**Kick-off memo: coastal patrol aircraft**

Fisheries and land agencies have long, empty coasts to watch and can't keep chartering crewed aircraft. We will build them a twin-boom fixed-wing surveillance drone, 24 a year, run by two-person crews from small airfields.

What it must do:
- Carry a steadied day and thermal camera with rangefinder. It turns without end and tilts from 15° above level to straight down. No landing gear may stand in its view on patrol.
- Carry our usual satellite terminal: base 200 × 212 mm, clear view of the sky.
- Carry seven radio survey receivers of up to 120 g each, well away from the fuselage's electrical noise and changed one at a time.
- Take a further 5 kg of changeable equipment. Supply is 28 V.
- Patrol for four hours at 100 km/h.
- Weigh 52 kg dry, and never more than 85 kg at take-off.
- Span at most 6.2 m, for the shelters. Taken apart with the propeller off, no piece may exceed 2.5 m, for the van.
- Withstand 3.8 g, the usual light-aircraft limit, and a touchdown at 1.8 m/s. It uses 400 m paved strips.
- Live outdoors in rain, salt air and 40 °C.
- Stop its engine on an independent radio command, whatever the autopilot is doing. An engine fire must not reach the fuel.

Cost: €30,000 an aircraft for airframe and mechanisms, without bought engine, sensors and electronics, and €60,000 for tooling.

We have the shop and suppliers of any small aircraft maker: machining, welding, sheet metal, woodwork, composites, plastics moulding and forming, printing, castings, rubber, wiring and paint.

## Design

**What 74 kg does at 3.8 g**

I expect about 60 kg dry. With 9 kg of fuel and 5 kg of equipment, take-off is at 74 kg. At 3.8 g the wing lifts 74 × 9.81 × 3.8 = 2.76 kN, or 1.38 kN a side. A touchdown at 1.8 m/s brings ½ × 74 × 1.8² = 120 J. For air loads I take 35 m/s, a pressure of 750 Pa.

**Keeping the nose for the sensors**

A tractor propeller would turn in front of camera and terminal, so the engine goes behind. The 508 mm propeller clears each boom by about 190 mm. Two fins with a tailplane need three moving surfaces. An inverted V needs two, and its apex ties the booms into a frame.

The span is 5.5 m over the tips. At the permitted 6.2 m the same spar would see 13% more root bending. The 2.2 m² wing needs a lift coefficient of only 0.7 at 100 km/h.

A fixed nose leg would stand 505 mm ahead of the camera, in its picture. All three legs therefore fold. The receivers hang in seven pods, the nearest 572 mm from the centreline.

**Formed skins over a metal skeleton**

Carbon laminate would be lighter. But the aircraft has 48 skins, edge guards and doors, so at 24 a year it means over 1,100 hand lay-ups. The €30,000 aim decides for vacuum-formed ASA, with polycarbonate for the warm engine cowls. Forming asks for open shapes, so wings and booms split into halves. The 85 kg limit leaves room for the extra mass.

Aluminium carries the bending. Foam ribs and plywood arches hold the thin skins at short pitches. Fairings are printed in resin, the long ones in bonded lengths, because moulds would not pay at this volume.

**A wing in four lengths**

Half a wing in one piece is 2.75 m long and misses the van's limit. Each half is jointed 1,150 mm out. A sleeve on the outer spar slides 170 mm into the inner one, and an M5 screw locks it.

The inner spar is 7075-T6 box, 30 × 45 × 2.3 mm. At the outer wing bolt the moment is 1.38 kN × 1.07 m = 1,470 N m. Over 3,900 mm³ that is about 380 MPa, against a yield near 500 MPa, without counting the relief from the wing's own weight. The outer spar, 20 × 35 × 1.5 mm, sees 440 N m at the joint, or about 310 MPa.

Two plates, 8 and 6 mm thick and 50 mm deep, join the wings through the fuselage at about 250 MPa. Each spar has two M8 bolts 82 mm apart. The outer one takes about 19 kN in double shear. An arm on each spar ends in an 8 mm pin in the side panel, which takes the wing's twist.

**One nacelle for boom and wheel**

Separate mounts for boom and main gear would double the fittings. Instead, two 2 mm plates, 54 mm apart, hang from the wing ribs and hold both the retract unit and two boom sockets. The boom tube is 45 × 1.2 mm. A tail panel at full lift gives 750 Pa × 0.26 m² = 195 N. At 1.07 m from the rear socket that bends the tube to about 120 MPa.

**Landing and steering**

The main struts have 70 mm of stroke and gas forces from 300 to 1,500 N. Two store at most 2 × 900 N × 0.07 m = 126 J, and oil damping adds to that. A rising gas curve stores less, about 84 J at constant temperature. The oil must take the other 36 J, so its orifices have to be sized before the drop test.

Leg, strut, fork and wheel weigh about 0.75 kg at 230 mm from the pivot, or 1.7 N m. The bought retract unit gives 6 N m, and its screw locks itself. The nose wheel carries roughly 100 N and trails by 15.5 mm, so steering needs about 1.2 N m. Its servo gives 3 N m.

**Surfaces and camera**

The flap is the hardest surface to move: 750 Pa × 0.79 m × (0.117 m)² × 0.4 = 3.2 N m. One sealed servo type, 6 N m continuous and 11.3 N m peak, drives all six surfaces 1:1 through short pushrods. Each sits on a screwed hatch and comes out with it.

Gears in the camera head would bring backlash into the picture, so both axes have direct motors on thin-section bearings. About 1.5 kg at a 60 mm radius, brought to 120°/s in 0.1 s, needs 0.11 N m. The tilt motor gives 0.25 N m and the pan motor 0.42 N m. A slip ring lets the pan turn without end, and rubber bushes keep engine shake out.

**Engine, fuel and fire**

A bought 170 cc twin gives 13.4 kW at 7,000 rpm, which is 18 N m, straight to the propeller. It stands on four rubber mounts. Air enters by the top scoop, and a baffle with silicone lips sends it down through the fins.

The tank holds 13 litres near the centre of mass. At a lift-to-drag ratio of 10, cruise takes about 3.4 kW at the shaft, and the generator up to 25 A × 28 V = 0.7 kW more. At 0.5 kg/kWh, 9 kg lasts about 4.4 hours.

The firewall is 0.5 mm stainless steel. The wing roots end outside it, and a matching wall closes the belly scoop. The three lines to the engine fill their grommets with fire sleeves.

**Power and leads**

A 1 kW generator and two nose batteries feed the 28 V bus. The batteries also balance the tail. A relay feeds ignition, injection, pump and fuel valve, and nothing else. Its coil runs through the termination receiver and a pull pin. Wing leads run behind the spar and tail leads inside the boom tubes, with plugs at each joint.

**Building and opening it**

Each folded side panel is riveted to its longeron first. Frames, deck, tank, spar plates and firewall follow, then nose gear, electronics and shells. Wings, nacelles, engine, camera and tail are built on the bench and screwed on. The nose cover opens deck and wing bolts, and then the nose cone slides off for the batteries. A pod comes off with two screws, after its plug is reached through a hatch with four.

**Verdict on each target**

- Camera travel: met, 20° up to 90° down, endless pan. Steadiness is to be tested with the engine running. The view is missed: looking ahead, the belly covers about half of the day camera at level, and both cameras once they tilt well up. The ball must move under the tip of a longer nose, ahead of wheel bay and batteries: where it is, a clear view 15° up would need it about 0.2 m lower, and the runway is only 0.16 m below it.
- Gear out of view: met, all three legs fold behind doors.
- Satellite terminal: met; its 200 × 212 mm base stands on posts, with only a plastic cover above.
- Seven receivers: met for number and place; noise to be tested.
- 5 kg of equipment: missed. The nose takes it, but at least 2 kg must always ride there, or the aircraft is too tail-heavy to fly safely. The ball's move must end this rule, which a crew can forget: the 1.5 kg that tilts gives 1.5 × 0.9 m = 1.35 kg m forward, the equipment only 2 × 0.45 m = 0.9 kg m. The new balance has to be worked out, with and without the 5 kg.
- 28 V for that equipment: met. Twelve sockets of the power board are taken, and the mission computer's branch has only 1.5 A to spare, so a thirteenth socket is kept free, with a 4 A fuse. On patrol, with gear and flaps at rest, the fuselage draws 11.3 A and each wing about 4 A. Of the generator's 25 A that leaves 5.7 A, and stop receiver and relay coil take little of it.
- Four hours: to be tested. Climb and reserve must still be reckoned into the 4.4 hours; if they don't fit, the tank must grow.
- 52 kg dry: missed, at about 60 kg. This is the price of formed skins. Will the buyer accept that? Otherwise skins and skeleton must both go to costlier carbon, except the nose cover, where carbon would blind the terminal: all the formed skins weigh about 11 kg, so new skins alone can't save 8 kg. Whether both together do is still to be reckoned.
- 85 kg at take-off: met, 74 kg.
- Span: met, 5.5 m.
- Longest piece: met, 2.16 m, the fuselage with its probe. A nose longer by the ball's 0.2 m makes that 2.36 m.
- Two-person crews: not shown; the heaviest piece has to be weighed and rigging tried.
- 3.8 g: the spars stay below yield by hand calculation. But at the usual ultimate factor, 1.5 × 380 = 570 MPa is about where 7075-T6 breaks. The relief from the wing's weight must be reckoned in, and the inner spar's wall thickened if that is too little. Ultimate load and skin buckling are to be tested.
- 1.8 m/s touchdown: to be tested. The belly antenna clears the runway by 124 mm with struts out, but by an estimated 15 mm in a flare at full stroke, so it is a flexible one.
- 400 m strip: to be tested. Lift-off near 23 m/s at 2 m/s² takes about 130 m. The landing run has yet to be worked out.
- Rain, salt and heat: to be tested. The spars are bonded in out of sight, where no inspection would find salt at work on bare metal. So the aluminium pieces that we make are drilled, then coated with epoxy primer, tubes inside too, before they are riveted or bonded. The bought bushes in the spars are primed too. Threads, close fits and the contacts of the static braids are masked. Threadlocker fills the threads and adhesive the bonded fits, so only sliding fits and the braids' contacts are greased. All these and the bare bought spacers, pillars, rivets and fuel fittings need inspection in salt air.
- Independent stop: met in the circuit. The relay cuts only the engine's branch. If it cut the servos too, the aircraft would come down uncontrolled; so servos and landing gear stay on the bus, and the autopilot can glide down. On the ground, once the engine stands, the master switch stills them.
- Fire: to be tested.
- Cost and tooling: not costed, nor are the hours for 24 a year. Formed skins, stock angle, laser-cut sheet and prints serve the aim, but the spar tubes are drawn to order.

**Open points**

The model that follows has neither the ball's move nor a carbon airframe.
- Release waits for: ball position and balance, spar strength, strut damping, fuel reserve, landing run, costing, the buyer's answer on mass.
- Delivery waits for: the tests named above.

design.py (build123d, millimetres) builds the pieces and their assembly, and ends with product, the parts list, where each made piece names the folder of its shop programs. Its other words: bodies: what moves as one, the first standing still; joins: how the copies of a body hold; joints: a tree, each at 0 in the pose drawn; loops: pins that close a linkage; cables: drawn only; order: each copy with the way it comes from, and how far; show: about six seconds of the product at work; stands: false if it is held, hung or bolted down; yearly: how many are made in a year; spec: the ratings, loads, sizes and flows of such a product; drives: what moves each axis; tools: tool points with their payload; balances: it walks, flies, swims or balances. Part 1 of 7:

FILE: design.py
"""X forward, y to the left wing, z up."""

import math
from collections import defaultdict, namedtuple
from contextlib import contextmanager
from functools import cache
from itertools import pairwise

from build123d import *


# Fairings are printed in resin, the long ones in several lengths that are bonded and filled
BOND, PAINT = 0.1, 0.03  # glue line, and coat
PARTING = 0.08  # each half of a formed skin stops this short of the middle
SEAM = 0.8  # gap between two skin panels
PRINT_WALL = 1.3
FLOOR = 76.75
PITCH = {3: 0.5, 4: 0.7, 5: 0.8, 6: 1, 8: 1.25, 10: 1}
CLEAR = {3: 3.4, 4: 4.5, 5: 5.5, 6: 6.6, 8: 8.4}
CLINCH = {3: (4.2, 6.3, 1.5), 4: (5.4, 7.9, 2)}  # self-clinching nuts: hole, across, high
LOCK_NUTS = {4: (7, 3.2, 5), 8: (13, 6.8, 9.2)}  # across the flats, their height, and over the insert
RIVET_D, RIVET_HOLE = 4, 4.1
ANGLE_WALL = 1.5  # of the stock angles

# Bodies are rows: x, half width, bottom, top, height of the chine, fullness above and below it, crease at the chine, draft at the keel
FUSELAGE = tuple((*row, 0.035) for row in (
    (-640, 80, 460, 620, 540, 2, 2, 0),
    (-585, 122, 398, 630, 540, 2.2, 2, 0),
    (-500, 157, 325, 630, 535, 2.6, 2.2, 0),
    (-345, 173, 240, 619, 522, 2.8, 2.4, 0),
    (-150, 176, 200, 607, 508, 2.8, 2.7, 0.03),
    (50, 176, 196, 601, 486, 2.6, 2.9, 0.1),
    (150, 174, 205, 599, 444, 2.5, 2.9, 0.15),
    (250, 170, 220, 596, 404, 2.5, 2.9, 0.17),
    (400, 166, 237, 597, 380, 2.4, 2.8, 0.17),
    (640, 160, 236, 615, 372, 2.3, 2.7, 0.17),
    (800, 154, 230, 599, 366, 2.3, 2.6, 0.16),
    (955, 140, 229, 551, 358, 2.3, 2.5, 0.14),
    (1100, 108, 244, 476, 348, 2.2, 2.3, 0.1),
    (1190, 70, 272, 415, 341, 2.1, 2.1, 0.04),
    (1245, 33, 303, 369, 336, 2, 2, 0)))
TOP_SCOOP = ((-470, 24, 575, 626, 596, 2, 2), (-400, 50, 560, 662, 590, 2.2, 2), (-250, 70, 560, 696, 590, 2.4, 2), (-120, 70, 560, 701, 590, 2.4, 2), (-60, 63, 560, 695, 590, 2.4, 2), (0, 50, 560, 674, 590, 2.4, 2))
BELLY_SCOOP = ((-530, 30, 334, 404, 374, 2, 2, 0), (-490, 72, 270, 410, 350, 2, 2.2, 0.05), (-400, 110, 202, 380, 305, 2, 2.6, 0.12), (-280, 126, 167, 345, 275, 2, 2.9, 0.15), (-180, 124, 164, 325, 260, 2, 2.9, 0.15), (-100, 112, 174, 310, 250, 2, 2.8, 0.12))
FAIRING = ((-22, 9, -20, 20, 0, 2.4, 2.4), (0, 14.5, -22, 22, 0, 2.6, 2.6), (40, 19, -23, 23, 0, 2.5, 2.5), (95, 23, -24, 24, 0, 2.5, 2.5), (122, 20, -22, 22, 0, 2.5, 2.5), (136, 14, -16, 16, 0, 2.3, 2.3), (146, 5, -6, 6, 0, 2.1, 2.1))
TAIL_CAP = ((-2072, 36, 1000, 1046, 1022, 2.4, 3), (-2030, 45, 996, 1066, 1024, 2.4, 3), (-1930, 62, 985, 1094, 1030, 2.2, 3), (-1830, 68, 985, 1104, 1034, 2.2, 3), (-1775, 62, 988, 1097, 1032, 2.2, 3), (-1745, 50, 998, 1082, 1030, 2.2, 3), (-1730, 38, 1007, 1072, 1032, 2.2, 2.6))
TAIL_CAP_NOSE = (TAIL_CAP[-1], (-1725, 29, 1016, 1067, 1037, 2.2, 2.3), (-1721, 15, 1032, 1060, 1046, 2, 2))
MAIN_DOOR = ((-511, 37, -86, 2, -42, 2.6, 2.6, 0.05), (-400, 37, -87, 3, -42, 2.6, 2.6, 0.05), (-250, 37, -85, 1, -42, 2.6, 2.6, 0.05), (-101, 37, -78, -6, -42, 2.6, 2.6, 0.05))
DOOR_NOSE = ((-100, 37, -78, -6, -42, 2.6, 2.6, 0.05), (-70, 31, -76, -16, -46, 2.4, 2.4, 0.02), (-44, 18, -72, -36, -54, 2, 2, 0))
DOOR_TAIL = ((-556, 14, -64, -30, -46, 2, 2, 0), (-540, 28, -80, -8, -44, 2.4, 2.4, 0.02), (-512, 37, -86, 2, -42, 2.6, 2.6, 0.05))

# Where the long fairings are jointed, from the front
CUTS = {"top scoop": (-180, -320), "belly scoop": (-242, -385), "cuff": (177, 15), "tip": (67,), "tail root": (172, 10), "tail cap": (-1901,), "pylon": (-231,), "nose door": (707,)}
DRUM_ON_PLATFORM, CHEEK_ON_PLATFORM = Rot(0, 20, 0), Rot(0, 45, 0)  # both lean in the printer

# Fuselage
SKIN = 1.4
SHELLS = {"cowl": (-640, -385), "centre": (-385, 245), "turret": (245, 612), "fore": (612, 955), "nose": (955, 1245)}
NOSE_X, NOSE_Z = 1245, 336
RADOME_Z, RADOME_END = 460, 1160
RADOME_SCREWS = (330, 490, 650, 800, 990)
COWL_SCREWS, NOSE_SCREWS = (-38, -16, 55), (-50, 4, 25)  # angles round the section
CLIP_SCREWS = ((647, 4), (805, 4), (1075, 29), (1079, 5))  # x and angle; each holds a clip for the wiring
COWL_TIES = ((-590, 90), (-556, -90))  # x and angle of the screws across the cowl's seam
TAB, TAB_HOLE = (22, 14, 3), 5.5
Window = namedtuple("Window", "x angle side length width radius")
CAMERA_HATCH, SIDE_HATCH = Window(58, -42, -1, 190, 138, 24), Window(482, 11, -1, 242, 50, 4)  # the side hatches end above the chine, where flat tabs seat
SIDE_HATCH_SEAM, SIDE_HATCH_SCREWS = 500, (375, 470, 515, 588)
SCORE = (1.2, 0.25)  # width and depth of a panel line that is only scored in the skin
FUSELAGE_SCORES = (((100, 20), (170, 27), (245, 35), (318, 43)), ((200, 7), (259, 15), (313, 37)), ((415, -41), (415, -28), (608, -28)), ((361, -2), (385, -36)), ((160, -49), (212, -48), (264, -48)))  # x and angle
TAIL_SCORE, WING_SCORE = 0.22, (1945, 30, 200)  # of the chord; station, from and to under the outer wing
FALSE_HEAD = (5, 0.6)  # diameter and depth of the flush screw heads that small plates and the cheeks show; they are only printed in
WINDOWS = {
    "camera": Window(58, -43, -1, 134, 76, 12),
    "grille": Window(-215, -31, -1, 120, 80, 6),
    "altimeter": Window(15, -72, -1, 60, 34, 6),
    "lamp": Window(112, -69, -1, 56, 20, 9.9),
    "sensor": Window(12, -80, 1, 36, 16, 7.9)}
VENT, VENT_HOLES, VENT_D = Window(727, 28.5, -1, 100, 16, 7.9), (-39, -26, -13, 0, 13, 26, 39), 8
RADOME_LATCH, NOSE_PLATE = Window(654, 27, -1, 28, 14, 6.9), Window(915, -61, -1, 58, 28, 12)
GLASS_T, WELL_DEPTH = 2, 30
STATIC_PORT, ARMING_SWITCH, MASTER_SWITCH, FUEL_FILLER, FUEL_VENT = (1142, -5), (560, 10), (510, 5), (-165, -38), (205, -55)  # x and angle; all but the first are on the left
TOP_ANTENNA_X, SPINE_ANTENNA_X, BELLY_ANTENNA_X = -146, 160, -486
AIR_INLET, BAY_VENT, AIR_OUTLET = (-420, -352, 32), (-190, -120, 30), (-626, -572, 34)  # from, to, half width
# The belly scoop airs the fuel bay, through its floor and out by the side grille, and is its sump; a wall shuts it off from the engine
DRAIN_D, BAY_DRAIN_X, COWL_DRAIN_X, SCOOP_GROMMET_Z = 10, -215, -354, 213  # each side of the firewall drains overboard by itself
SEAL_LAP, SEAL_T = 6, 1  # the back of the T-section seals lies behind the skin on each side of a seam; back and stem are equally thick

# Frames, deck and tank
FRAMES, FRAME_T, FRAME_RING = (245, 612, 955, 1158), 6, 24
LONGERON, LONGERON_WALL, LONGERON_Y = 15, 2, 112
DECK_Z, DECK_T, DECK_HALF = 342, 3, 119
DECK_SCREWS, TRAY_SCREWS, TRAY_T = (270, 470, 630, 890), (-320, -130, 40, 215), 3
SIDE_Y, SIDE_T, SIDE_FLANGE = LONGERON_Y + LONGERON / 2, 1.2, 15  # the side panels, from their inside
SIDE_TOP, SIDE_REAR = ((950, 392), (-42, 482)), ((-56, 552), (-130, 556), (-345, 596))  # x and z along the upper edge
SIDE_FLANGES, PAYLOAD_HOLES = ((70, 994), (5, 195)), (330, 430, 530, 630)  # along the two long slopes
SIDE_HOLES, SIDE_WINDOW, SIDE_CABLE = (-90, 30, 145, 310, 410, 510, 680, 770, 860), (-225, 440, 110), (-146, 517, 22)
SIDE_RIVETS = (-335, -270, -170, -70, 20, 110, 190, 300, 380, 510, 570, 670, 740, 830, 915)
FIREWALL_X, FIREWALL_T = -345, 0.5  # its front face
POST, POST_Z, POST_HOLE = 20, (346, 598), 11  # the angles in the firewall's corners: leg, ends, and rivet line from the heel
POST_RIVETS = (356, 420, 484, 522, 570), (366, 410, 535)  # heights in the side panel and in the firewall
BEARER, BEARER_HALF, BEARER_MOUNT, BEARER_RIVETS = (30, 15, 2), 116, 16, (9, 21)  # the angles under the engine mounts; holes from the heel
FIREWALL_GROMMETS = {"engine": (84, 555), "fuel": (-84, 555), "generator": (84, 510)}  # y and z
GROMMET_HOLE, FIRE_SLEEVE, ANTENNA_GROMMET_HOLE, ANTENNA_LEAD = 16, 7, 10.2, 3  # each line to the engine fills its grommet with its fire sleeve
SPAR_PLATES, SPAR_BOLTS, SPAR_SPACERS = {"rear": (8, SIDE_Y), "front": (6, 112)}, (18, 100), (60, 542)  # plates: thickness and half width
SPAR_PLATE_Z, SPAR_BUSH_D, SPAR_BOLT_HOLE = (483, 533), 12, 8.1
CLEAT, CLEAT_Z, CLEAT_HOLE, CLEAT_SCREWS, CLEAT_RIVETS = 15, (486, 536), 8.5, (501, 521), (493, 511, 529)  # joins the rear spar plate to a side panel
ROOT_ARM_Y, ROOT_ARM_T, ROOT_PIN, ROOT_PIN_D = 126.5, 5, (-96, 5), 8  # the wing's incidence pin, from the hinge line
ROOT_PIN_COLLAR, ROOT_PIN_REACH = (13, 2.5), 15  # across its flats and thick; to each end from the collar's seat
CROSS_BEAMS, KEEL_PLATE = (790, 937), ((778, 948), 300, 2)  # they hold the nose gear: x of the beams; ends, lower edge and thickness of the plates
TANK, TANK_X, TANK_R, TANK_WALL, STRAPS = (550, 196, 130), -51.5, 22, 2, (-220, 62)
BUNG_X, BUNG_D = 170, 40  # the pick-up's clunk passes this hole
TANK_PORTS = ((BUNG_X - 6, -8), (BUNG_X + 6, 8))  # pick-up and vent; the tank is filled through the header tank, which drives the air out of that
TANK_PAD, TANK_PAD_Z = (70, 30, 18.5), 385  # foam, as squeezed from 25

# Wing and tail: x runs from the hinge line, y along it
WING_Z, HINGE_X, DIHEDRAL = 495, -238, 1.5
ROOT, JOINT, TIP = 145, 1150, 2640
ROOT_CORNER = (FIREWALL_X + 2.5 - HINGE_X, 175)  # x and span: under the cuff, the trailing edge ends outside the fuselage, so that the firewall is whole
SHROUD, WEB_X, WEB_T, LUG_R, HINGE_D = 6.5, 21, 3, 8, 6
SPAR_X, SPAR_Z, REAR_SPAR_X, REAR_SPAR_D = 150, 13, 45, 16
INNER_SPAR, SLEEVE, OUTER_SPAR = (30, 45, 2.3), (25, 40, 2.3), (20, 35, 1.5)  # seamless tube, drawn to order: width, height, wall
SPAR_PLAY = 0.3  # in a rib, for the tube's tolerance; the adhesive fills it
SLEEVE_FROM, LOCK_SCREW_Y, DOWEL_D = 980, 1020, 14
RIB_T, LUG_T = 4, 3
INNER_RIBS, OUTER_RIBS, LUG_RIBS = (148, 266, 640, 860, 1148), (1400, 1527.5, 1680.5, 2007.5, 2160.5, 2290), (1152.5, 1945, 2638.5)
MIDDLE_LUGS = {"flap": OUTER_RIBS[1], "aileron": OUTER_RIBS[-1]}  # these ribs carry a third hinge
# Ribs of rigid PVC foam stand between the others, and plywood arches over the hatches. A skin is then free for 30 mm at the root, 33 to 39 in the middle, 50 at the tip
# and 38 in the tail, and buckles at 0.6, 0.35, 0.22 and 0.26% of strain: more than it gets at 3.8 g with 30 K of sun on it
FOAM_T, FOAM_RIM = 10, 8
# Each shape is cut for the last station of its group and serves the ones before it too, on a wider line of polyurethane adhesive
FOAM_RIBS = {"inner": ((186, 228), (302, 341, 380, 419), (466, 518, 558, 600), (682, 727, 773, 818), (886, 935, 984), (1033, 1082, 1124)),
             "outer": ((1364, 1442, 1486), (1723, 1768, 1813), (1858, 1903, 1976), (2203, 2248, 2346), (2405, 2464, 2524, 2583)), "tail": ((254, 300, 347), (434, 480, 526), (613, 659, 705))}
FOAM_WINDOWS = {"inner": ((-28, 18), (62, 126), (174, 236)), "outer": ((62, 126), (174, 236)), "tail": ((46, 128), (174, 236))}  # from and to; the cables pass behind the spar
ARCH_RIBS = {"outer": ((1188, 1223, 1258, 1293, 1328), (1566, 1604, 1642), (2046, 2084, 2122)), "tail": ((85, 126, 167),)}
ARCH_T, ARCH_DEPTH, FOAM_ARCH_DEPTH, RIB_RIM, RIB_ROOM = 3, 6, 16, 6, (1.5, 0.5)  # the last is the room under and over a spar
SPAR_HOLES, SPAR_HOLE_D = {INNER_SPAR: range(640, 921, 40), OUTER_SPAR: range(1720, 2601, 40)}, 18  # they lighten the webs where these have little to carry
CABLE_X, TAIL_CABLE_X = 100, 108
BOOT_CHORD, BOOT_T, BOOT_TILT, BOOT_FROM, BOOT_GAP = 0.155, 0.5, 6, 215, 0.45  # the gap clears the skins' seam
SURFACE_WALL, STIFFENER_X, STIFFENER_D = 0.8, -16, 12
EDGE_STRIP, EDGE_LAP, EDGE_T = ((400, 4), (470, 90), (540, 90), (JOINT - 2, 10)), 15, 2  # span, and reach behind the inner wing's skins
TAIL_X, TAIL_LEAN, TAIL_SWEEP, TAIL_ROOT, TAIL_TOP = -1878, 36, 7.5, 54, 758
TAIL_SPAR_X, TAIL_SPAR_D, TAIL_SPAR_WALL, TAIL_SPAR_ENDS, TAIL_RIBS = 152, 18, 1.4, (-48, 747), (210.5, 390, 570)
TAIL_SPAR_BORE = 18.26  # 23/32 inch reamer
TAIL_HINGE_ENDS = (-20.5, 772)  # through both end ribs and into the boom tube, where it sets the tail's incidence
APEX_D, APEX_R, APEX_LEG = 15, 45, 70
TIP_LAMP, TIP_STROBE = (2706, 206), (2716, -35)  # span and x

# Servo stations: the pushrod lies in the plane y = 0 of its station
SERVO, SERVO_X, SERVO_FACE, SHAFT_X = (102, 69, 28), 79, 18, 105
ARM, ARM_T, BALL_W = 28, 3, 7
ARM_HUB, SPLINE, PINCH_SCREW = 9, (8, 7.3, 18), (5, 8.5, 7.5)  # length of the clamp; outside, root and teeth; under the screw's head
HATCH_X, HATCH_Y, HATCH_T, RAIL_T = (26.5, 133.5), (-36, 104), 1.5, 3
HATCH_SCREWS, SERVO_SCREWS, FAIRING_SCREWS = ((38, 122), (-30, 98)), ((42, 116), (30, 76)), ((70,), (-12, 12))
SENSOR_FAIRING_Y, TAIL_FAIRING_Y = 2490, 716
NODE_HATCH_Y, PLUG_HATCH_Y = 334, 1212  # each wing panel has a plug hatch, which carries its power node

# Booms: x as in the aircraft, y and z from the boom's axis
BOOM_Y, BOOM_DROP, BOOM_WALL, BOOM_SEAM = 480, 106, 0.9, -590
NACELLE = ((BOOM_SEAM, 55), (-20, 55), (60, 51), (150, 41), (215, 28))  # x and radius
BOOM = ((-2015, 17), (-1990, 28), (-1930, 38), (-1800, 42), (-1500, 45), (-1000, 51), (-660, 55), (BOOM_SEAM, 55))
TUBE_D, TUBE_WALL, TUBE_ENDS, BOOM_FORMERS, NACELLE_FORMERS = 45, 1.2, (-1895, -562), (-730, -1250, -1850), (-585, -30)
PLATE_GAP, PLATE_T, PLATE_H, PLATE_ENDS = 54, 2, 76, (-698, -27)
PLATE_CABLE = (-70, 21, 20)  # x, z and diameter of the hole for the door actuator's lead
PLATE_HOLES, PLATE_HOLE_D = (-208, -258, -308, -358, -408, -458, -508, -628), 38
CHORD, CHORD_ENDS, CHORD_TOP, CHORD_RIVETS = 15, (-576, -104), -22, (-470, -400, -330, -260, -190)  # the angle along a plate's lower edge
SOCKETS, SOCKET_T, SOCKET_SCREW_Z = (-568, -688), 12, 30
HANGERS, HANGER, HANGER_SCREWS, BOOM_RIB_T = (-160, -300), (34, 29), ((-9, 9), (-20,)), 6  # the lugs of a boom rib: x, width and reach under the wing, screws
BOOM_RIB_Y = (PLATE_GAP - BOOM_RIB_T) / 2
PYLON_X, PYLON_HALF, TOWER_X, BAY_HALF = (-354, -108), 34, (-322, -138), 36
NACELLE_BLADE = (60, 100, 13, 6)  # the small blade under a nacelle's nose: from, to, how far it stands out, and thick
NACELLE_CABLES = ((24, -80, 0), (7, -92, 41), (7, -92, -41))  # length, x and y of the holes for the landing lamp's lead and the door actuator's
BOOM_SLEEVE, FORMER_T = (42.4, 37, 60), 4
BOOM_WEB, BOOM_WEBS = (107, 12, 1.5), ((-628, 1), (-628, -1), (-505, 1))  # length, flange and wall; x, and over or under the tube

# Landing gear
WHEEL_D, WHEEL_W, FORK, FORK_AXLE, FORK_RAKE = 90, 28, (45, 70, 6, 25), 58, 15  # the wheel trails its leg
FORK_TRAIL = round(FORK_AXLE * math.tan(math.radians(FORK_RAKE)), 1)
BRAKE_SCREW = 13
MAIN_PIVOT, NOSE_PIVOT = (-145, -50), (865, 290)
GEAR_SWING = {"main": 83, "nose": 90}  # from lock to lock; the main legs stand upright in the flare, where the belly antenna clears the runway with the struts closed
RETRACT_TOP, RETRACT_SIDE_SCREWS, RETRACT_TOP_SCREWS = DECK_Z - NOSE_PIVOT[1], ((30, 72), (20, 38)), ((30, 72), (-18, 18))
LEG_SPIGOT, TRUNNION_END, TRUNNION_HALF, LEG_SCREW_X, FOOT_SCREW_Y = 22, 30, 16, 19, 7
CUP_D, CUP_SCREW, FOOT_T, STEERING_L = 32, 12, 8, 46  # a leg's cup takes an oleo strut, or the steering servo and the strut's two bushes
Leg = namedtuple("Leg", "radius floor end strut stroke")  # from the pivot: its cup's floor and mouth, and the ends of its strut's case
LEGS = {"main": Leg(18, 102, 161, (102, 222), 70), "nose": Leg(19, 44, 144, (91, 187), 35)}
MAIN_LEG_BORE = (16, 42)  # diameter, and its floor from the pivot
NOSE_STRUT_D, STEERING_BUSHES, PISTON_D = 28, (104, 134), {"main": 20, "nose": 16}
RETAINER_SCREW_Z, RETAINER_R, RETAINER_PLAY, RETAINER_SCREW = 124, 21, 0.2, 3  # the cap that keeps the nose strut in its leg
NOSE_DOOR, NOSE_DOOR_HALF, NOSE_DOOR_AXIS = (524, 890), 50, (-27, 251.5)
MAIN_DOOR_AXIS, MAIN_DOOR_LUGS, DOOR_LUG_T = (45.5, -44), (-150, -450), 12

# Pods: x as in the aircraft, z from the pod's axis
POD_STATIONS, POD_BOLTS, POD_BOSS, POD_DROP, POD_PITCH = (572, 700, 900, 1104), (-55, -135), 8, 86, 2
POD_R, POD_MIDDLE, POD_SPIGOT, POD_PYLON, POD_CABLE = 33, (-200, -11), 8, (-152, -38, 12), (-115, 7)
FAT_POD_R, FAT_POD_MIDDLE = 44, (-169, 20)
SMALL_POD = ((-150, 4), (-110, 15), (-60, 29), (-10, 36), (20, 36))
POD_NOSES = {"pointed": ((POD_MIDDLE[1], 33), (20, 33), (70, 31), (120, 21), (150, 10), (162, 3)), "probe": ((POD_MIDDLE[1], 33), (20, 33), (70, 30), (120, 22), (158, 15)),
             "fat": ((20, 44), (50, 41), (76, 31), (90, 18), (95, 6)), "small": ((20, 36), (45, 34), (66, 26), (77, 15), (81, 5))}
POD_TAILS = {"short": (POD_R, 80, 26), "long": (POD_R, 166, 27), "fat": (FAT_POD_R, 181, 23)}  # radius, length, half height at the end
POD_EXTENSION = 96

# Power module
PROP_Z, PROP_R, PROP_CLOCK = 540, 254, 34
MOUNTS, ENGINE_BOLTS = ((-60, 60), (-70, 47)), ((-32, 32), (-32, 32))
MOUNT_L, ENGINE_PLATE_T, ENGINE_SPACER = 20, 4, 10
ENGINE_X = FIREWALL_X - FIREWALL_T - BEARER[2] - MOUNT_L - ENGINE_PLATE_T - ENGINE_SPACER
CRANK_L, EXTENSION_L, BACKPLATE_T, PROP_HUB, PRESSURE_T = 185, 117, 6, 30, 5
PROP_PCD, PROP_PILOT, CRANK_PCD, SPINNER_R, SPINNER_L = 56, 44, 29, 77, 137
EXHAUST, EXHAUST_SCREWS, STATOR_PCD = (-440, 425), ((-80, 80), (-34, 34)), 52  # the first as x and z
EXHAUST_HOLE = 60  # cooling air leaves round the pipe and keeps it off the cowl
TAILPIPE_D, TAILPIPE_BEND, TAILPIPE_R, TAILPIPE_AFT, TAILPIPE_CORNER = 20, 70, 25, 30, 168  # it turns down and aft, away from nacelle, wheel and cowl
BAFFLE_T, BAFFLE_ENDS, BAFFLE_GAP, BAFFLE_SCREWS = 0.8, (-33, 123), 3, ((-50, 50), (5, 113))  # along the crankshaft; the gap is for the engine's shake
BAFFLE_SEAL_T, BAFFLE_SEAL_SQUEEZE = 1.5, 0.2  # silicone lips bridge that gap and press on cowl and firewall
CYLINDER_STAGGER, FIN_R = 7, 39

# Camera ball: from its centre, x along the line of sight, y along the tilt axis
BALL_X, BALL_Z, BALL_R, BALL_WALL, PAN_POSE = 360, 208, 97, 2.5, -15
DRUM_HALF, YOKE_Y, YOKE_T, BRIDGE_Z, BRIDGE_T = 60, 62, 6, 100, 6
BEARING, STATOR_D, ROTOR_BORE = (30, 42, 7), 50, 26
PAN_BEARINGS, PAN_STACK, PAN_TOP, PAN_FLANGE_Z = (114, 127), (140, 14), 174, 125
PAN_PCD, PAN_SHAFT_PCD, PAN_CAP_PCD = 84, 42, 56
ISOLATOR = (10, 15, 3, 7)  # rubber mounts in the deck: hole, across, each flange, bore
ENCODER_GAP, ENCODER_RING_T, PAN_ENCODER, PAN_RING_BORE = 0.3, 3, 6, 24  # each ring lies on a shoulder, which sets its gap
DRUM_SEAM, DRUM_LAP, TILT_SEAL, TILT_PEG = 0.4, 3, (151, 140), (36, 26, 4)  # the peg's radius, angle over the line of sight and diameter
TILT_STACK, SHELF, TRUNNION_SCREW_X = (75, 8), (144, 96, 6), 20
YOKE_SCREW_X, YOKE_WINDOW, CHEEK_SCREWS, DRUM_SCREW_Y = 14, (66, 22), ((0, 38), (0, -36)), 40
CHEEK_HEADS = (15, 3, -68)  # more screw heads along a cheek's seam
BALL_WINDOWS = ((0, -20, 68), (-17, 17, 42), (17, 17, 42))  # azimuth, elevation, diameter
BALL_PORTS = ((-32, -4, 13), (-36, -27, 13), (-28, 35, 13))
OPTICS = {"Thermal camera": (0, -1, 48, 50), "Day camera": (-25, 1, 36, 45), "Rangefinder": (25, 1, 36, 45)}  # y, over or under the shelf, width, height

# Bought boxes: length, width, height, and x, y and turn on the deck or under the tank tray
AVIONICS = {"Gimbal controller": (70, 40, 20, 420, 68, 90), "Termination receiver": (60, 40, 20, 420, -68, 90), "Autopilot": (76, 56, 30, 712, -52, -90),
            "Data radio": (76, 56, 28, 712, 52, -90), "Mission computer": (140, 84, 45, 815, 0, 90)}
FUEL_UNITS = {"Fuel filter": (50, 26, 28, 10, -52, 0), "Fuel pump": (70, 36, 38, 122, -52, 0), "Fuel valve": (40, 28, 32, 203, -52, 0),
              "Engine controller": (90, 56, 26, 140, 52, 180), "Generator regulator": (100, 60, 32, -15, 52, 180), "Header tank": (80, 56, 64, -165, -20, 90)}  # within reach of the camera hatch
BATTERY, BATTERY_X, BATTERY_SCREWS = (150, 104, 78), 1045, ((-45, 45), (-61, 61))
BATTERY_SOCKET, BATTERY_LEAD, GNSS_X = (38, 36), (914, -86), 284
BOARD, BOARD_X, BOARD_HOLES, STANDOFF = (110, 150, 1.6), 540, ((-49, 49), (-44, 44)), 20
MUDGUARD_GAP, MUDGUARD_FOOT, MUDGUARD_PLATE = 4, 326, (116, 138, 6, 542, 31)  # round the tyre; its lower edge; size, corner, x and y of its plate
SATCOM_X, SATCOM_POSTS, SATCOM_POST = 752, ((-92, 92), (-98, 98)), 60
EAR_T, BOX_EAR_T, VOLTS = 3, 3.5, 28
WING_NODES, NODE_ON_HATCH, BOOM_NODE_X = (NODE_HATCH_Y, PLUG_HATCH_Y), 28, -377  # the power nodes
BOARD_SOCKETS = {"left wing": (-40, 55), "engine": (-40, 33), "nose gear": (-40, 11), "gimbal": (-40, -11), "heater": (-40, -33), "right wing": (-40, -55),
                 "terminal": (40, 55), "payload": (40, 33), "autopilot": (40, 11), "battery": (40, -11), "generator": (40, -33), "stop": (40, -55),
                 "equipment": (0, -44)}  # the last is kept free; its lead comes with the equipment


# ---------------------------------------------------------------- plain shapes

def grid(xs, ys):
    return [(x, y) for x in xs for y in ys]


def circle_of(pcd, count, start=0):
    return [(pcd / 2 * math.cos(a), pcd / 2 * math.sin(a)) for a in (math.radians(start + 360 * k / count) for k in range(count))]


def block(x, y, z):
    """A box between two limits on each axis."""
    (x0, x1), (y0, y1), (z0, z1) = sorted(x), sorted(y), sorted(z)
    return Solid.make_box(x1 - x0, y1 - y0, z1 - z0, Plane((x0, y0, z0)))


def rod(at, along, d, length):
    return Solid.make_cylinder(d / 2, length, Plane(at, z_dir=along))


def turned(profile, plane=Plane.XY):
    """A closed profile of (radius, z), revolved about the plane's normal."""
    return plane * Solid.revolve(Face(Wire.make_polygon([(r, 0, z) for r, z in profile])), 360, Axis.Z)


def tapped(at, along, d, depth):
    """A blind thread, with its tap drill three pitches deeper."""
    core, floor = (d - PITCH[d]) / 2, depth + 3 * PITCH[d]
    return turned([(0, 0), (d / 2, 0), (d / 2, depth), (core, depth), (core, floor), (0, floor + 0.6 * core)], Plane(at, z_dir=along))


def oblong(length, width, radius, x=0, y=0):
    with BuildSketch() as sketch:
        with Locations((x, y)):
            RectangleRounded(length, width, radius)
    return sketch.face()


def prism(plane, face, z0, z1):
    return plane * Solid.extrude(Pos(0, 0, z0) * face, (0, 0, z1 - z0))


def holes(points, d):
    """Round holes in the sketch that is open."""
    with Locations(*points):
        Circle(d / 2, mode=Mode.SUBTRACT)


def handed(shape, side):
    return shape if side > 0 else shape.mirror(Plane.XZ)


def angle_bar(width, height, wall, z0, z1):
    """Stock angle along z, its heel on the axis and its legs along x and y."""
    return block((0, width), (0, wall), (z0, z1)) + block((0, wall), (0, height), (z0, z1))


Fold = namedtuple("Fold", "start toward way outline spans")  # on a sheet's edge, with the sheet to the right; up (1) or down; what stands off beyond the bend; where it hangs on


def fold_frame(fold):
    return Plane((*fold.start, 0), x_dir=Vector(fold.toward) - Vector(fold.start), z_dir=(0, 0, 1)).location


def lip(start, toward, way, span, width, wall):
    """A plain flange."""
    return Fold(start, toward, way, Pos(sum(span) / 2, width / 2 - wall) * Rectangle(span[1] - span[0], width - 2 * wall, mode=Mode.PRIVATE).face(), (span,))


def folded(face, wall, folds):
    """Sheet between z = 0 and wall, folded square at an inside radius of one wall."""
    with BuildPart() as sheet:
        add(prism(Plane.XY, face, 0, wall))
        for fold in folds:
            bends = [rod((x0, 0, 2 * wall), (1, 0, 0), 4 * wall, x1 - x0) - rod((x0, 0, 2 * wall), (1, 0, 0), 2 * wall, x1 - x0) & block((x0, x1), (0, 3 * wall), (0, 2 * wall)) for x0, x1 in fold.spans]
            flange = prism(Plane((0, 2 * wall, 2 * wall), x_dir=(1, 0, 0), z_dir=(0, -1, 0)), fold.outline, 0, wall)
            add([fold_frame(fold) * (shape if fold.way > 0 else shape.mirror(Plane.XY.offset(wall / 2))) for shape in bends + [flange]])
    return sheet.part


def lengths(name):
    return ("front", "middle", "rear")[::3 - len(CUTS[name])]


def length_of(name, which):
    """The room that one length of a jointed fairing lies in."""
    ends, k = (3000, *CUTS[name], -3000), lengths(name).index(which)
    return block((ends[k] - BOND / 2, ends[k + 1] + BOND / 2), (-3000, 3000), (-200, 1200))


# ---------------------------------------------------------------- lofted bodies

Row = namedtuple("Row", "x w z0 z1 mid above below crease keel", defaults=(0, 0))


@cache
def curvatures(rows):
    """Second derivatives of a natural spline through each column of the rows."""
    steps, out = [b[0] - a[0] for a, b in pairwise(rows)], []
    for column in zip(*rows):
        bend, carry = [0] * len(rows), [0] * len(rows)
        for i in range(1, len(rows) - 1):
            pivot = 2 * (steps[i - 1] + steps[i]) - steps[i - 1] * carry[i - 1]
            carry[i] = steps[i] / pivot
            bend[i] = (6 * ((column[i + 1] - column[i]) / steps[i] - (column[i] - column[i - 1]) / steps[i - 1]) - steps[i - 1] * bend[i - 1]) / pivot
        for i in range(len(rows) - 2, 0, -1):
            bend[i] -= carry[i] * bend[i + 1]
        out.append(bend)
    return out


def faired(rows, x):
    """Every column of the rows at x, and its slope there."""
    i = max([0] + [k for k, row in enumerate(rows[:-1]) if row[0] <= x])
    h = rows[i + 1][0] - rows[i][0]
    t = (x - rows[i][0]) / h
    columns = list(zip(rows[i], rows[i + 1], curvatures(rows)))
    return ([a + (b - a) * t + h * h / 6 * (m[i] * ((1 - t) ** 3 - 1 + t) + m[i + 1] * (t ** 3 - t)) for a, b, m in columns],
            [(b - a) / h + h / 6 * (m[i] * (1 - 3 * (1 - t) ** 2) + m[i + 1] * (3 * t * t - 1)) for a, b, m in columns])


def row_at(rows, x, depth=0):
    """The section at x, depth under the outside."""
    values, slopes = faired(rows, x)
    row, (dw, d0, d1) = Row(*values), (depth * math.hypot(1, s) for s in slopes[1:4])
    return row._replace(x=x, w=row.w - dw, z0=row.z0 + d0, z1=row.z1 - d1, crease=max(row.crease, 0))


def on_row(row, angle):
    """A point on the left half of a section: -90 at the keel, 0 at the chine, 90 at the crown."""
    high, n = (row.z1 - row.mid, row.above) if angle >= 0 else (row.z0 - row.mid, row.below)
    c, s = round(math.cos(math.radians(angle)), 12), abs(math.sin(math.radians(angle)))
    c, s = (v * (c ** n + s ** n) ** (-1 / n) for v in (c, s))
    return Vector(row.x, row.w * c * (1 - row.crease * s), row.mid + high * s - math.copysign(row.keel * row.w * c * s, high))


def half_section(row):
    """Two curves, from the crown over the chine to the keel."""
    edges = []
    for start in (90, 0):
        points = [on_row(row, start - 9 * k) for k in range(11)]
        ways = [(on_row(row, start - 0.01) - points[0]) * 900, (points[-1] - on_row(row, start - 89.99)) * 900]
        edges.append(Edge.make_spline(points, ways, parameters=list(range(11)), scale=False))
    return edges


def stations(rows, x0, x1):
    counts = [max(2, round((b[0] - a[0]) / 35)) for a, b in pairwise(rows)]
    marks = [(a[0] + (b[0] - a[0]) * k / n, (b[0] - a[0]) / n / 2) for (a, b), n in zip(pairwise(rows), counts) for k in range(n)]
    inner = [x for x, half in marks if x0 + half < x < x1 - half]
    return [x0, *(inner if len(inner) > 1 else [x0 + (x1 - x0) / 3, x1 - (x1 - x0) / 3]), x1]


@cache
def hull(rows, depth=0, x0=None, x1=None, half=False):
    """The solid body, depth under the outside, or its left half."""
    wires = []
    for x in stations(rows, rows[0][0] if x0 is None else x0, rows[-1][0] if x1 is None else x1):
        left = half_section(row_at(rows, x, depth))
        wires.append(Wire(left + ([Edge.make_line(left[1] @ 1, left[0] @ 0)] if half else [e.mirror(Plane.XZ) for e in left[::-1]])))
    return Solid.make_loft(wires)


@cache
def half_shell(rows, x0, x1, outer, inner):
    """The left half of the layer between two depths."""
    wires = []
    for x in stations(rows, x0, x1):
        a, b = half_section(row_at(rows, x, outer)), half_section(row_at(rows, x, inner))
        wires.append(Wire([*a, Edge.make_line(a[1] @ 1, b[1] @ 1), b[1], b[0], Edge.make_line(b[0] @ 0, a[0] @ 0)]))
    return Solid.make_loft(wires)


def spot(x, angle, side=1, rows=FUSELAGE):
    """The tangent plane on a body's outside, its x forward."""
    at = lambda dx, da: (p := on_row(row_at(rows, x + dx), angle + da)) + Vector(0, (side - 1) * p.Y, 0)
    forward, up = at(1, 0) - at(-1, 0), at(0, 0.5) - at(0, -0.5)
    normal = up.cross(forward).normalized() * side
    return Plane(at(0, 0), x_dir=Vector(1, 0, 0) - normal * normal.X, z_dir=normal)


def angle_on(row, z):
    """Where a section's side is at height z."""
    low, high = -90, 90
    while high - low > 0.001:
        middle = (low + high) / 2
        low, high = (middle, high) if on_row(row, middle).Z < z else (low, middle)
    return low


def within(row, point):
    """Whether a point lies inside a section."""
    polar = lambda p: (math.atan2(p.Z - row.mid, abs(p.Y)), math.hypot(p.Z - row.mid, p.Y))
    low, high = -90, 90
    while high - low > 0.001:
        middle = (low + high) / 2
        low, high = (middle, high) if polar(on_row(row, middle))[0] < polar(point)[0] else (low, middle)
    return polar(point)[1] < polar(on_row(row, low))[1]


def radius_at(rows, x, depth=0):
    (_, r), (_, slope) = faired(rows, x)
    return (55 if rows is NACELLE and x < NACELLE[1][0] else min(r, max(row[1] for row in rows))) - depth * math.hypot(1, slope)


def spindle(rows, depth=0, x0=None, x1=None, arc=360):
    """A round body along x through rows of (x, radius); 180 gives its upper half."""
    curve = Edge.make_spline([(x, radius_at(rows, x, depth), 0) for x in stations(rows, rows[0][0] if x0 is None else x0, rows[-1][0] if x1 is None else x1)])
    a, b = curve @ 0, curve @ 1
    return Solid.revolve(Face(Wire([curve, *Wire.make_polygon([b, (b.X, 0, 0), (a.X, 0, 0), a], close=False).edges()])), arc, Axis.X)


# ---------------------------------------------------------------- aerofoils

def naca_4415(u, face):
    camber = 0.25 * (0.8 * u - u * u) if u < 0.4 else (0.2 + 0.8 * u - u * u) / 9
    return camber + face * (0.75 * (0.2969 * u ** 0.5 - 0.126 * u - 0.3516 * u ** 2 + 0.2843 * u ** 3 - 0.1036 * u ** 4) + 0.004 * u)


def wing_height(u, face):
    """Share of the chord above (face 1) or below (-1) the chord line at u behind the nose: flat underneath, for hatches and pylons."""
    return naca_4415(u, face) if face > 0 or u < 0.28 else naca_4415(0.28, -1) + (u - 0.28) / 0.72 * (-0.004 - naca_4415(0.28, -1))


def tail_height(u, face):
    """Symmetric and 13.5% thick, flat from 36% to the hinge."""
    return face * (0.21 * u ** 0.5 - 0.0974 * u - 0.2079 * u * u if u < 0.36 else 0.064 - (u - 0.36) * 0.026 / 0.36 if u < 0.72 else 0.038 - (u - 0.72) * 0.034 / 0.28)


Foil = namedtuple("Foil", "root taper hinge wall height sweep")
WING, TAIL = Foil(472, 0.053, 0.7, 1.2, wing_height, 0), Foil(420, 0.133, 0.72, 1.0, tail_height, TAIL_SWEEP)
Surface = namedtuple("Surface", "foil start end ribs servo")
SURFACES = {"flap": Surface(WING, 1155.5, 1942, (1157.5, 1940), 1570), "aileron": Surface(WING, 1948, 2635.5, (1950, 2633.5), 2050),
            "ruddervator": Surface(TAIL, 59, 753.5, (78, 756), 100)}
MIDDLE_RIBS = {**{name: y + RIB_T + 1.5 for name, y in MIDDLE_LUGS.items()}, "ruddervator": 400}
PANELS = {"inner wing": (WING, ROOT, JOINT, None), "outer wing": (WING, JOINT + 1, TIP, SHROUD), "tail": (TAIL, TAIL_ROOT, TAIL_TOP, SHROUD)}


def chord(foil, y):
    return foil.root - foil.taper * y


def skin_z(foil, x, y, face):
    return chord(foil, y) * foil.height(foil.hinge - x / chord(foil, y), face)


def foil_points(foil, y, face, depth=0, aft=None, sweep=0):
    """One face from the nose to x = aft (None: a wall short of the trailing edge), depth under the outside. With sweep, the cut runs with the airstream."""
    c, s = math.cos(math.radians(sweep)), math.sin(math.radians(sweep))

    def point(u):
        span = (y - (foil.hinge - u) * foil.root * s) / (c - (foil.hinge - u) * foil.taper * s)
        x = (foil.hinge - u) * chord(foil, span)
        return Vector(x * c - (span - y / c) * s, y, foil.height(u, face) * chord(foil, span))

    end = 1 - foil.wall / chord(foil, y) if aft is None else foil.hinge - aft * c / chord(foil, y / c)
    points = [point(0) + Vector(0.15 - depth, 0, 0)]  # a little draft at the parting
    for u in (end * (k / 28) ** 2 for k in range(1, 29)):
        way = (point(u) - point(u - 1e-5)).normalized()
        points.append(point(u) + Vector(-way.Z, 0, way.X) * face * depth)
    points[-1] = Vector(point(end).X, y, points[-1].Z)
    return points


def through(points):
    return Edge.make_spline(points, parameters=list(range(len(points))))


def foil_curve(*section):
    return through(foil_points(*section))


def lines(*points):
    return [Edge.make_line(a, b) for a, b in pairwise(points)]


def closed(top, bottom):
    return Wire([through(top), *lines(top[-1], bottom[-1]), through(bottom)])


def foil_outline(foil, y, depth=0, aft=None, sweep=0):
    return closed(*(foil_points(foil, y, face, depth, aft, sweep) for face in (1, -1)))


def spanwise(section, y0, y1):
    """A loft through five sections between two stations."""
    return Solid.make_loft([section(y0 + (y1 - y0) * k / 4) for k in range(5)])


def flat(wire):
    """A section across the span, laid on XY."""
    return Face(Rot(-90, 0, 0) * Pos(0, -wire.edges()[0].center().Y, 0) * wire)


def span_limits(foil, start, end, x0, x1):
    """The span, along the hinge, that a panel between two streamwise cuts takes from x0 to x1."""
    c, s = math.cos(math.radians(foil.sweep)), math.sin(math.radians(foil.sweep))
    return (start - x1 * s) / c, (end - x0 * s) / c


def hinge_frame(foil):
    """On the hinge line, y along it."""
    middle = (foil.height(foil.hinge, 1) + foil.height(foil.hinge, -1)) / 2
    return Pos(0, 0, middle * foil.root) * Rot(-math.degrees(math.atan(middle * foil.taper)), 0, 0)


def surface_frame(foil):
    """The same, with -x through the trailing edge."""
    return hinge_frame(foil) * Rot(0, -math.degrees(math.atan((foil.height(foil.hinge, 1) + foil.height(foil.hinge, -1)) / 2 / (1 - foil.hinge))), 0)


def half_depth(foil):
    return (foil.height(foil.hinge, 1) - foil.height(foil.hinge, -1)) / 2


def belly_slope(foil):
    return (foil.height(0.65, -1) - foil.height(0.45, -1)) / 0.2


def station_frame(foil, y):
    """On the hinge line at a pushrod, x along the flat underside."""
    return hinge_frame(foil) * Pos(0, y, 0) * Rot(0, math.degrees(math.atan(belly_slope(foil))), 0)


def hatch_frame(foil, y):
    """The same, lowered to the inside of the hatch and leaning with the skin."""
    lean = Pos(0, 0, -ARM) * Rot(math.degrees(foil.taper * half_depth(foil)), 0, 0) * Pos(0, 0, ARM)
    return station_frame(foil, y) * lean * Pos(0, 0, foil.wall + BOND - chord(foil, y) * half_depth(foil))


def surface_curve(foil, y, face, depth=0):
    """One face of a control surface: a nose round the hinge, a flat and a rounded trailing edge."""
    nose, edge = chord(foil, y) * half_depth(foil) - 0.4 - depth, SURFACE_WALL + 0.8 - depth
    length = chord(foil, y) * (1 - foil.hinge) - SURFACE_WALL
    turn = math.pi / 2 + math.asin((nose - edge) / length)
    at = lambda x, r, a: Vector(x + r * math.cos(a), y, face * r * math.sin(a))
    return [Edge.make_three_point_arc(at(0, nose, 0), at(0, nose, turn / 2), at(0, nose, turn)), Edge.make_line(at(0, nose, turn), at(-length, edge, turn)),
            Edge.make_three_point_arc(at(-length, edge, turn), at(-length, edge, (turn + math.pi) / 2), at(-length, edge, math.pi))]


# ---------------------------------------------------------------- frames of the left side; the tail's are those of the right

WING_ROOT = Pos(0, 0, WING_Z) * Rot(DIHEDRAL, 0, 0)
WING_FRAME = WING_ROOT * Pos(HINGE_X, 0, 0)
BOOM_FRAME = WING_ROOT * Pos(0, BOOM_Y, -BOOM_DROP)
BOOM_AXIS = BOOM_FRAME.position
TAIL_STREAM = Pos(TAIL_X, -BOOM_AXIS.Y, BOOM_AXIS.Z) * Rot(90 - TAIL_LEAN, 0, 0)
TAIL_FRAME = TAIL_STREAM * Rot(0, 0, TAIL_SWEEP)
REAR_BOOM_FRAME = Pos(0, -BOOM_AXIS.Y, BOOM_AXIS.Z) * Rot(-TAIL_LEAN, 0, 0)
PAN_FRAME = Pos(BALL_X, 0, BALL_Z) * Rot(0, 0, PAN_POSE)
ENGINE_FRAME = Plane((ENGINE_X, 0, PROP_Z), x_dir=(0, 1, 0), z_dir=(-1, 0, 0)).location  # z aft, y down
WING_SLOPE = math.degrees(math.atan(belly_slope(WING)))


def at_in(frame, *point):
    return (frame * Pos(*point)).position


def way_in(frame, *way):
    return at_in(frame, *way) - frame.position


def under_wing(x, y):
    """On the wing's flat underside, in the frame of the wing root."""
    return Pos(x, y, skin_z(WING, x - HINGE_X, y, -1))


# ---------------------------------------------------------------- fuselage skin

def window_plane(w):
    return spot(w.x, w.angle, w.side)


def window_face(w, grow=0):
    return oblong(w.length + 2 * grow, w.width + 2 * grow, w.radius + grow)


def near(w, depth):
    """The half of the fuselage round a window."""
    return handed(hull(FUSELAGE, depth, w.x - w.length / 2 - 25, w.x + w.length / 2 + 25, True), w.side)


def patch(w, outer, inner, grow=0):
    """The layer of the skin that a window's outline covers."""
    layer = handed(half_shell(FUSELAGE, w.x - w.length / 2 - 25, w.x + w.length / 2 + 25, outer, inner), w.side)
    return layer & prism(window_plane(w), window_face(w, grow), -45, 10)


def tab_planes(cover, side):
    """Where the cover tabs lie: the middle of each, on the outside, with x toward its screw."""
    if cover == "radome":
        planes = [spot(x, angle_on(row_at(FUSELAGE, x), RADOME_Z), side) for x in RADOME_SCREWS]
        return [Plane(p.origin, x_dir=Vector(0, 0, 1) - p.z_dir * p.z_dir.Z, z_dir=p.z_dir) for p in planes]
    if cover == "cowl":
        return [Plane(p.origin, x_dir=-p.x_dir, z_dir=p.z_dir) for p in (spot(SHELLS["cowl"][1], a, side) for a in COWL_SCREWS)]
    if cover == "nose":
        return [spot(SHELLS["nose"][0], a, side) for a in NOSE_SCREWS]
    if cover == "clips":
        return [p.shift_origin(p.origin - p.x_dir * TAB_HOLE) for p in (spot(x, a, side) for x, a in CLIP_SCREWS)]
    if cover == "side hatch":
        edges = [(x, up, window_plane(SIDE_HATCH).origin.Z + up * SIDE_HATCH.width / 2) for x, up in grid(SIDE_HATCH_SCREWS, (1, -1))]
        planes = [(spot(x, angle_on(row_at(FUSELAGE, x), z), side), up) for x, up, z in edges]
        return [Plane(p.origin, x_dir=(Vector(0, 0, 1) - p.z_dir * p.z_dir.Z) * -up, z_dir=p.z_dir) for p, up in planes]
    if cover == "cowl seam":
        seam = lambda x, angle: on_row(row_at(FUSELAGE, x), angle)
        return [Plane(seam(x, angle), x_dir=(0, -1, 0), z_dir=(seam(x + 1, angle) - seam(x - 1, angle)).cross(Vector(0, angle, 0))) for x, angle in COWL_TIES]
    w = CAMERA_HATCH
    return [Plane(p.origin, x_dir=p.x_dir * -end, z_dir=p.z_dir) for end in (1, -1) for p in (spot(w.x + end * w.length / 2, w.angle + turn, side) for turn in (8, -7))]


def tab_depth(plane):
    """How far under its plane a flat tab lies, with its corners on the curved inside."""
    depths = []
    for x, y in grid((-TAB[0] / 2 + 1, TAB[0] / 2 - 1), (-TAB[1] / 2 + 1, TAB[1] / 2 - 1)):
        low, high = 0, 5
        while high - low > 0.005:
            middle = (low + high) / 2
            p = plane.from_local_coords((x, y, -middle))
            low, high = (low, middle) if within(row_at(FUSELAGE, p.X, SKIN), p) else (middle, high)
        depths.append(high)
    return max(depths)


def screw_hole(plane, d=CLEAR[3], x=TAB_HOLE):
    return plane * rod((x, 0, -8), (0, 0, 1), d, 14)


def wing_cut():
    """The wing root's outline with room to slide in, seen from the left."""
    frame = WING_FRAME * Pos(0, 168, 0)
    return Plane(frame.position, x_dir=(1, 0, 0), z_dir=(0, 1, 0)), (flat(foil_outline(WING, ROOT, -1.6, ROOT_CORNER[0] + 4.5)) + oblong(12, 21, 3, ROOT_CORNER[0] + 4.3, 5)).mirror(Plane.XZ)

def shell_openings(name, side):
    """What is routed out of a fuselage shell: a plane that faces the cutter, an outline, and how far it reaches behind and before the plane."""
    top, belly = Plane((0, 0, 615)), Plane((0, 0, 235), x_dir=(1, 0, 0), z_dir=(0, 0, -1))
    slot = lambda x0, x1, half, r=6: oblong(x1 - x0, 2 * half, r, (x0 + x1) / 2)
    found = []
    if name in ("cowl", "centre"):
        found.append((top, slot(*AIR_INLET), -30, 30))
    if name == "cowl":
        found.append((belly, slot(*AIR_OUTLET), -235, -105))
        found += [(Plane((EXHAUST[0], 150, EXHAUST[1]), x_dir=(1, 0, 0), z_dir=(0, 1, 0)), Face(Wire.make_circle(EXHAUST_HOLE / 2)), -20, 20)] * (side > 0)
    if name == "centre":
        plane, face = wing_cut()
        found.append((plane, face, -40, 30) if side > 0 else (Plane(plane.origin - Vector(0, 2 * plane.origin.Y, 0), x_dir=(1, 0, 0), z_dir=(0, -1, 0)), face.mirror(Plane.XZ), -40, 30))
        found += [(belly, slot(*BAY_VENT), 10, 50), (belly, Pos(COWL_DRAIN_X, 0) * Face(Wire.make_circle(DRAIN_D / 2)), -30, 10)]
        found += [(top, Pos(x, 0) * Face(Wire.make_circle(ANTENNA_GROMMET_HOLE / 2)), -30, 10) for x in (SPINE_ANTENNA_X, TOP_ANTENNA_X)]
        found += [(window_plane(w), window_face(w), -45, 10) for w in (CAMERA_HATCH, WINDOWS["grille"]) if w.side == side]
        for w in (WINDOWS[k] for k in ("altimeter", "lamp", "sensor")):  # these are cut straight from below
            middle = window_plane(w).offset(-SKIN / 2)
            found += [(Plane(middle.origin, x_dir=(middle.x_dir.X, middle.x_dir.Y, 0), z_dir=belly.z_dir), window_face(w), -45, 10)] * (w.side == side)
    if name == "turret":
        found += [(window_plane(SIDE_HATCH), window_face(SIDE_HATCH), -20, 10)] * (side == SIDE_HATCH.side)
        found.append((belly, Face(Wire.make_circle(BALL_R + 4)).moved(Pos(BALL_X, 0)), -60, 30))
    if name in ("turret", "fore"):
        found.append((belly, slot(NOSE_DOOR[0] - SEAM, NOSE_DOOR[1] + SEAM, NOSE_DOOR_HALF + SEAM, 3), -30, 30))
    return found


def shell_holes(name, side):
    """Drilled holes of a fuselage shell: plane and diameter."""
    x0, x1 = SHELLS[name]
    tabs = tab_planes("cowl", side) + tab_planes("cowl seam", side) * (side < 0) if name == "cowl" else [p for p in tab_planes("clips", side) if x0 < p.origin.X < x1]
    screws = [(p.shift_origin(p.origin + p.x_dir * TAB_HOLE), CLEAR[3]) for p in tabs + tab_planes("nose", side) * (name == "nose")]
    port = {"nose": [(spot(*STATIC_PORT, side), 8)], "turret": [(spot(*ARMING_SWITCH), 12), (spot(*MASTER_SWITCH), 12)] * (side > 0), "centre": [(spot(*FUEL_FILLER), 12), (spot(*FUEL_VENT), 8)] * (side > 0)}
    return screws + port.get(name, [])


def score(plane, line, body, z0, z1):
    """What a panel line takes off a skin; the line is seen on the plane."""
    points = [Vector(p) for p in line]
    across = [Vector(0, 0, 1).cross(b - a).normalized() for a, b in pairwise(points)]
    mitres = [(a + b) * (SCORE[0] / 2 / (1 + a.dot(b))) for a, b in zip(across[:1] + across, across + across[-1:])]
    return prism(plane, Face(Wire.make_polygon([p + m for p, m in zip(points, mitres)] + [p - m for p, m in zip(points, mitres)][::-1])), z0, z1) - body


def fuselage_scores(x0, x1, side):
    """The plane that faces a side, and the panel lines between two stations on it."""
    plane = Plane((0, 0, 0), x_dir=(1, 0, 0), z_dir=(0, side, 0))
    return plane, [[(x, -side * on_row(row_at(FUSELAGE, x), angle).Z) for x, angle in line] for line in FUSELAGE_SCORES if line[0][0] < x1 and line[-1][0] > x0]


def scored(x0, x1, side):
    plane, found = fuselage_scores(x0, x1, side)
    return [score(plane, line, handed(hull(FUSELAGE, SCORE[1], line[0][0] - 20, line[-1][0] + 20, True), side), 60, 190) for line in found]


def shell_blank(name, side, gap=BOND):
    x0, x1 = SHELLS[name]
    top = RADOME_Z - SEAM / 2 if x0 >= SHELLS["turret"][0] else 700
    return handed(half_shell(FUSELAGE, x0 + SEAM / 2, x1 - SEAM / 2, 0, SKIN) & block((x0 - 5, x1 + 5), (gap, 200), (100, top)), side)


@cache
def make_shell(name, side):
    """One side of a length of the fuselage; side 1 is the left."""
    with BuildPart() as shell:
        add(shell_blank(name, side))
        for opening in shell_openings(name, side):
            add(prism(*opening), mode=Mode.SUBTRACT)
        for plane, d in shell_holes(name, side):
            add(rod(plane.origin - plane.z_dir * 20, plane.z_dir, d, 40), mode=Mode.SUBTRACT)
        for cut in scored(*SHELLS[name], side):
            add(cut, mode=Mode.SUBTRACT)
    return shell.part


@cache
def make_nose_cone():
    """Screwed on; it slides off forward for the batteries."""
    with BuildPart() as cone:
        add(shell_blank("nose", 1, -5))
        mirror(about=Plane.XZ)
        add([rod(p.origin - p.z_dir * 20, p.z_dir, d, 40) for side in (1, -1) for p, d in shell_holes("nose", side)], mode=Mode.SUBTRACT)
    return cone.part


@cache
def radome_blank():
    x0 = SHELLS["turret"][0] + SEAM / 2
    with BuildPart() as blank:
        add(half_shell(FUSELAGE, x0, RADOME_END, 0, SKIN) & block((x0 - 5, RADOME_END + 5), (-5, 200), (RADOME_Z + SEAM / 2, 700)))
        mirror(about=Plane.XZ)
    return blank.part


@cache
def make_radome():
    """The bulged nose cover, over the satellite terminal and the avionics."""
    x0 = SHELLS["turret"][0]
    with BuildPart() as radome:
        add(radome_blank())
        add([screw_hole(p) for side in (1, -1) for p in tab_planes("radome", side)], mode=Mode.SUBTRACT)
        add([screw_hole(window_plane(VENT), VENT_D, x) for x in VENT_HOLES], mode=Mode.SUBTRACT)
        for cut in scored(x0, RADOME_SCREWS[0], 1) + scored(x0, RADOME_SCREWS[0], -1):
            add(cut, mode=Mode.SUBTRACT)
    return radome.part


def seam_seal(stem, back, tabs):
    """A T-section: the seam squeezes its stem by a fifth, and its back, cut away at the cover tabs, lies behind both skins."""
    room = lambda plane, top: plane * block((-TAB[0] / 2 - 0.3, TAB[0] / 2 + 0.3), (-TAB[1] / 2 - 0.3, TAB[1] / 2 + 0.3), (top, -9))
    with BuildPart() as seal:
        add(back)
        add([room(plane, 2) for plane in tabs], mode=Mode.SUBTRACT)
        add(stem.cut(*(room(plane, -tab_depth(plane)) for plane in tabs)))
    return seal.part


SEAL_STEM, SEAL_BACK = (0.1, SKIN + SEAL_T / 2), (SKIN + BOND / 2, SKIN + SEAL_T)  # from and to, under the outside


@cache
def make_radome_seal():
    """Bonded all round the radome's edge; over the frames only the stem runs on"""
    x0, x1 = FRAMES[0], RADOME_END - 10
    band = lambda depths, half, start: half_shell(FUSELAGE, x0 - 10, x1 + 10, *depths) & block((start, x1), (0, 200), (RADOME_Z - half, RADOME_Z + half))
    with BuildPart() as seal:
        add(seam_seal(band(SEAL_STEM, SEAL_T / 2, x0), band(SEAL_BACK, SEAL_LAP, x0 + FRAME_T / 2 + 0.5), tab_planes("radome", 1)))
        add([prism(Plane.YZ.offset(x), frame_face(x, FRAME_T, SKIN - 0.2), -FRAME_T / 2 - 0.2, FRAME_T / 2 + 0.2) for x in FRAMES[:3]], mode=Mode.SUBTRACT)
        arch = prism(Plane.YZ.offset(x0), (frame_face(x0, 0, 2 * SEAL_STEM[0]) - frame_face(x0, 0, SKIN - 0.1)).face(), -SEAL_T / 2, SEAL_T / 2)
        add(arch & block((0, x1), (0, 200), (RADOME_Z - SEAM / 4, 700)))
        mirror(about=Plane.XZ)
    return seal.part


@cache
def make_side_hatch_seal():
    """Round both side hatches and between them"""
    w, plane, squeeze = SIDE_HATCH, window_plane(SIDE_HATCH), (SEAL_T - SEAM) / 2
    middle = lambda half: block((SIDE_HATCH_SEAM - half, SIDE_HATCH_SEAM + half), (-200, 0), (300, 500))
    inside = lambda lap, half: prism(plane, oblong(w.length - 2 * lap, w.width - 2 * lap, w.radius - SEAM), -50, 20) - middle(half)
    return seam_seal(patch(w, *SEAL_STEM, squeeze) - inside(SEAM + squeeze, SEAL_T / 2), patch(w, *SEAL_BACK, SEAL_LAP - 1) - inside(SEAL_LAP, SEAL_LAP), tab_planes("side hatch", w.side))


@cache
def make_vent_membrane():
    """Behind the radome's vent holes; it passes air and holds back rain"""
    with BuildPart() as membrane:
        add(window_plane(VENT).location.inverse() * patch(VENT, SKIN + BOND / 2, SKIN + 0.4, 2))
    return membrane.part


@cache
def make_cover_tab():
    with BuildPart() as tab:
        with BuildSketch():
            RectangleRounded(*TAB[:2], 3)
            holes([(TAB_HOLE, 0)], 3)
        extrude(amount=TAB[2] / 2, both=True)
    return tab.part


def glass_depth(name):
    """How far a flat pane lies under the crown of the skin."""
    return 10 if name == "camera" else 2


@cache
def make_bezel(name):
    """The dark frame of a window or grille, bonded in from outside."""
    w = WINDOWS[name]
    plane, skin, depth = Plane.XY, window_plane(w).location.inverse(), {"camera": WELL_DEPTH + 2, "grille": 14}.get(name, 8)
    with BuildPart() as bezel:
        add(prism(plane, window_face(w, -BOND), -depth, 8) & skin * near(w, -1.4))
        add(skin * patch(w, -1.35, -BOND, 3))
        if name == "grille":  # two banks of louvres and a bar between them
            add([prism(plane, oblong(5, w.width - 10, 2, end * x), -20, 10) for end in (1, -1) for x in range(15, 56, 8)], mode=Mode.SUBTRACT)
            add(prism(plane, window_face(w, -2.5), -20, -9), mode=Mode.SUBTRACT)
        else:
            add(prism(plane, window_face(w, -2), -glass_depth(name) - GLASS_T, 10), mode=Mode.SUBTRACT)
            add(prism(plane, window_face(w, -4.5), -WELL_DEPTH, 0), mode=Mode.SUBTRACT)
        if name == "camera":
            add([plane * rod((x, 0, -50), (0, 0, 1), d, 25) for x, d in ((0, 45), (-30, CLEAR[3]), (30, CLEAR[3]))], mode=Mode.SUBTRACT)
    return bezel.part


@cache
def make_pane(name):
    with BuildPart() as pane:
        extrude(window_face(WINDOWS[name], -3), GLASS_T)
    return pane.part


@cache
def make_camera_hatch():
    w = WINDOWS["camera"]
    with BuildPart() as hatch:
        add(patch(CAMERA_HATCH, 0, SKIN, -SEAM))
        add(prism(window_plane(w), window_face(w), -45, 10), mode=Mode.SUBTRACT)
        add([screw_hole(p) for p in tab_planes("hatch", -1)], mode=Mode.SUBTRACT)
    return hatch.part


@cache
def make_side_hatch(end):
    """The front (end 1) or rear cover over the power board and the gimbal's wiring."""
    with BuildPart() as hatch:
        add(patch(SIDE_HATCH, 0, SKIN, -SEAM) & block((SIDE_HATCH_SEAM + end * SEAM / 2, SIDE_HATCH_SEAM + end * 200), (-200, 0), (300, 500)))
        add([screw_hole(p) for p in tab_planes("side hatch", SIDE_HATCH.side)], mode=Mode.SUBTRACT)
    return hatch.part


def false_head(x, y):
    """The ring that a flush screw leaves to be seen."""
    return Pos(x, y) * Face(Wire.make_circle(FALSE_HEAD[0] / 2), [Wire.make_circle(FALSE_HEAD[0] / 2 - 0.7)])
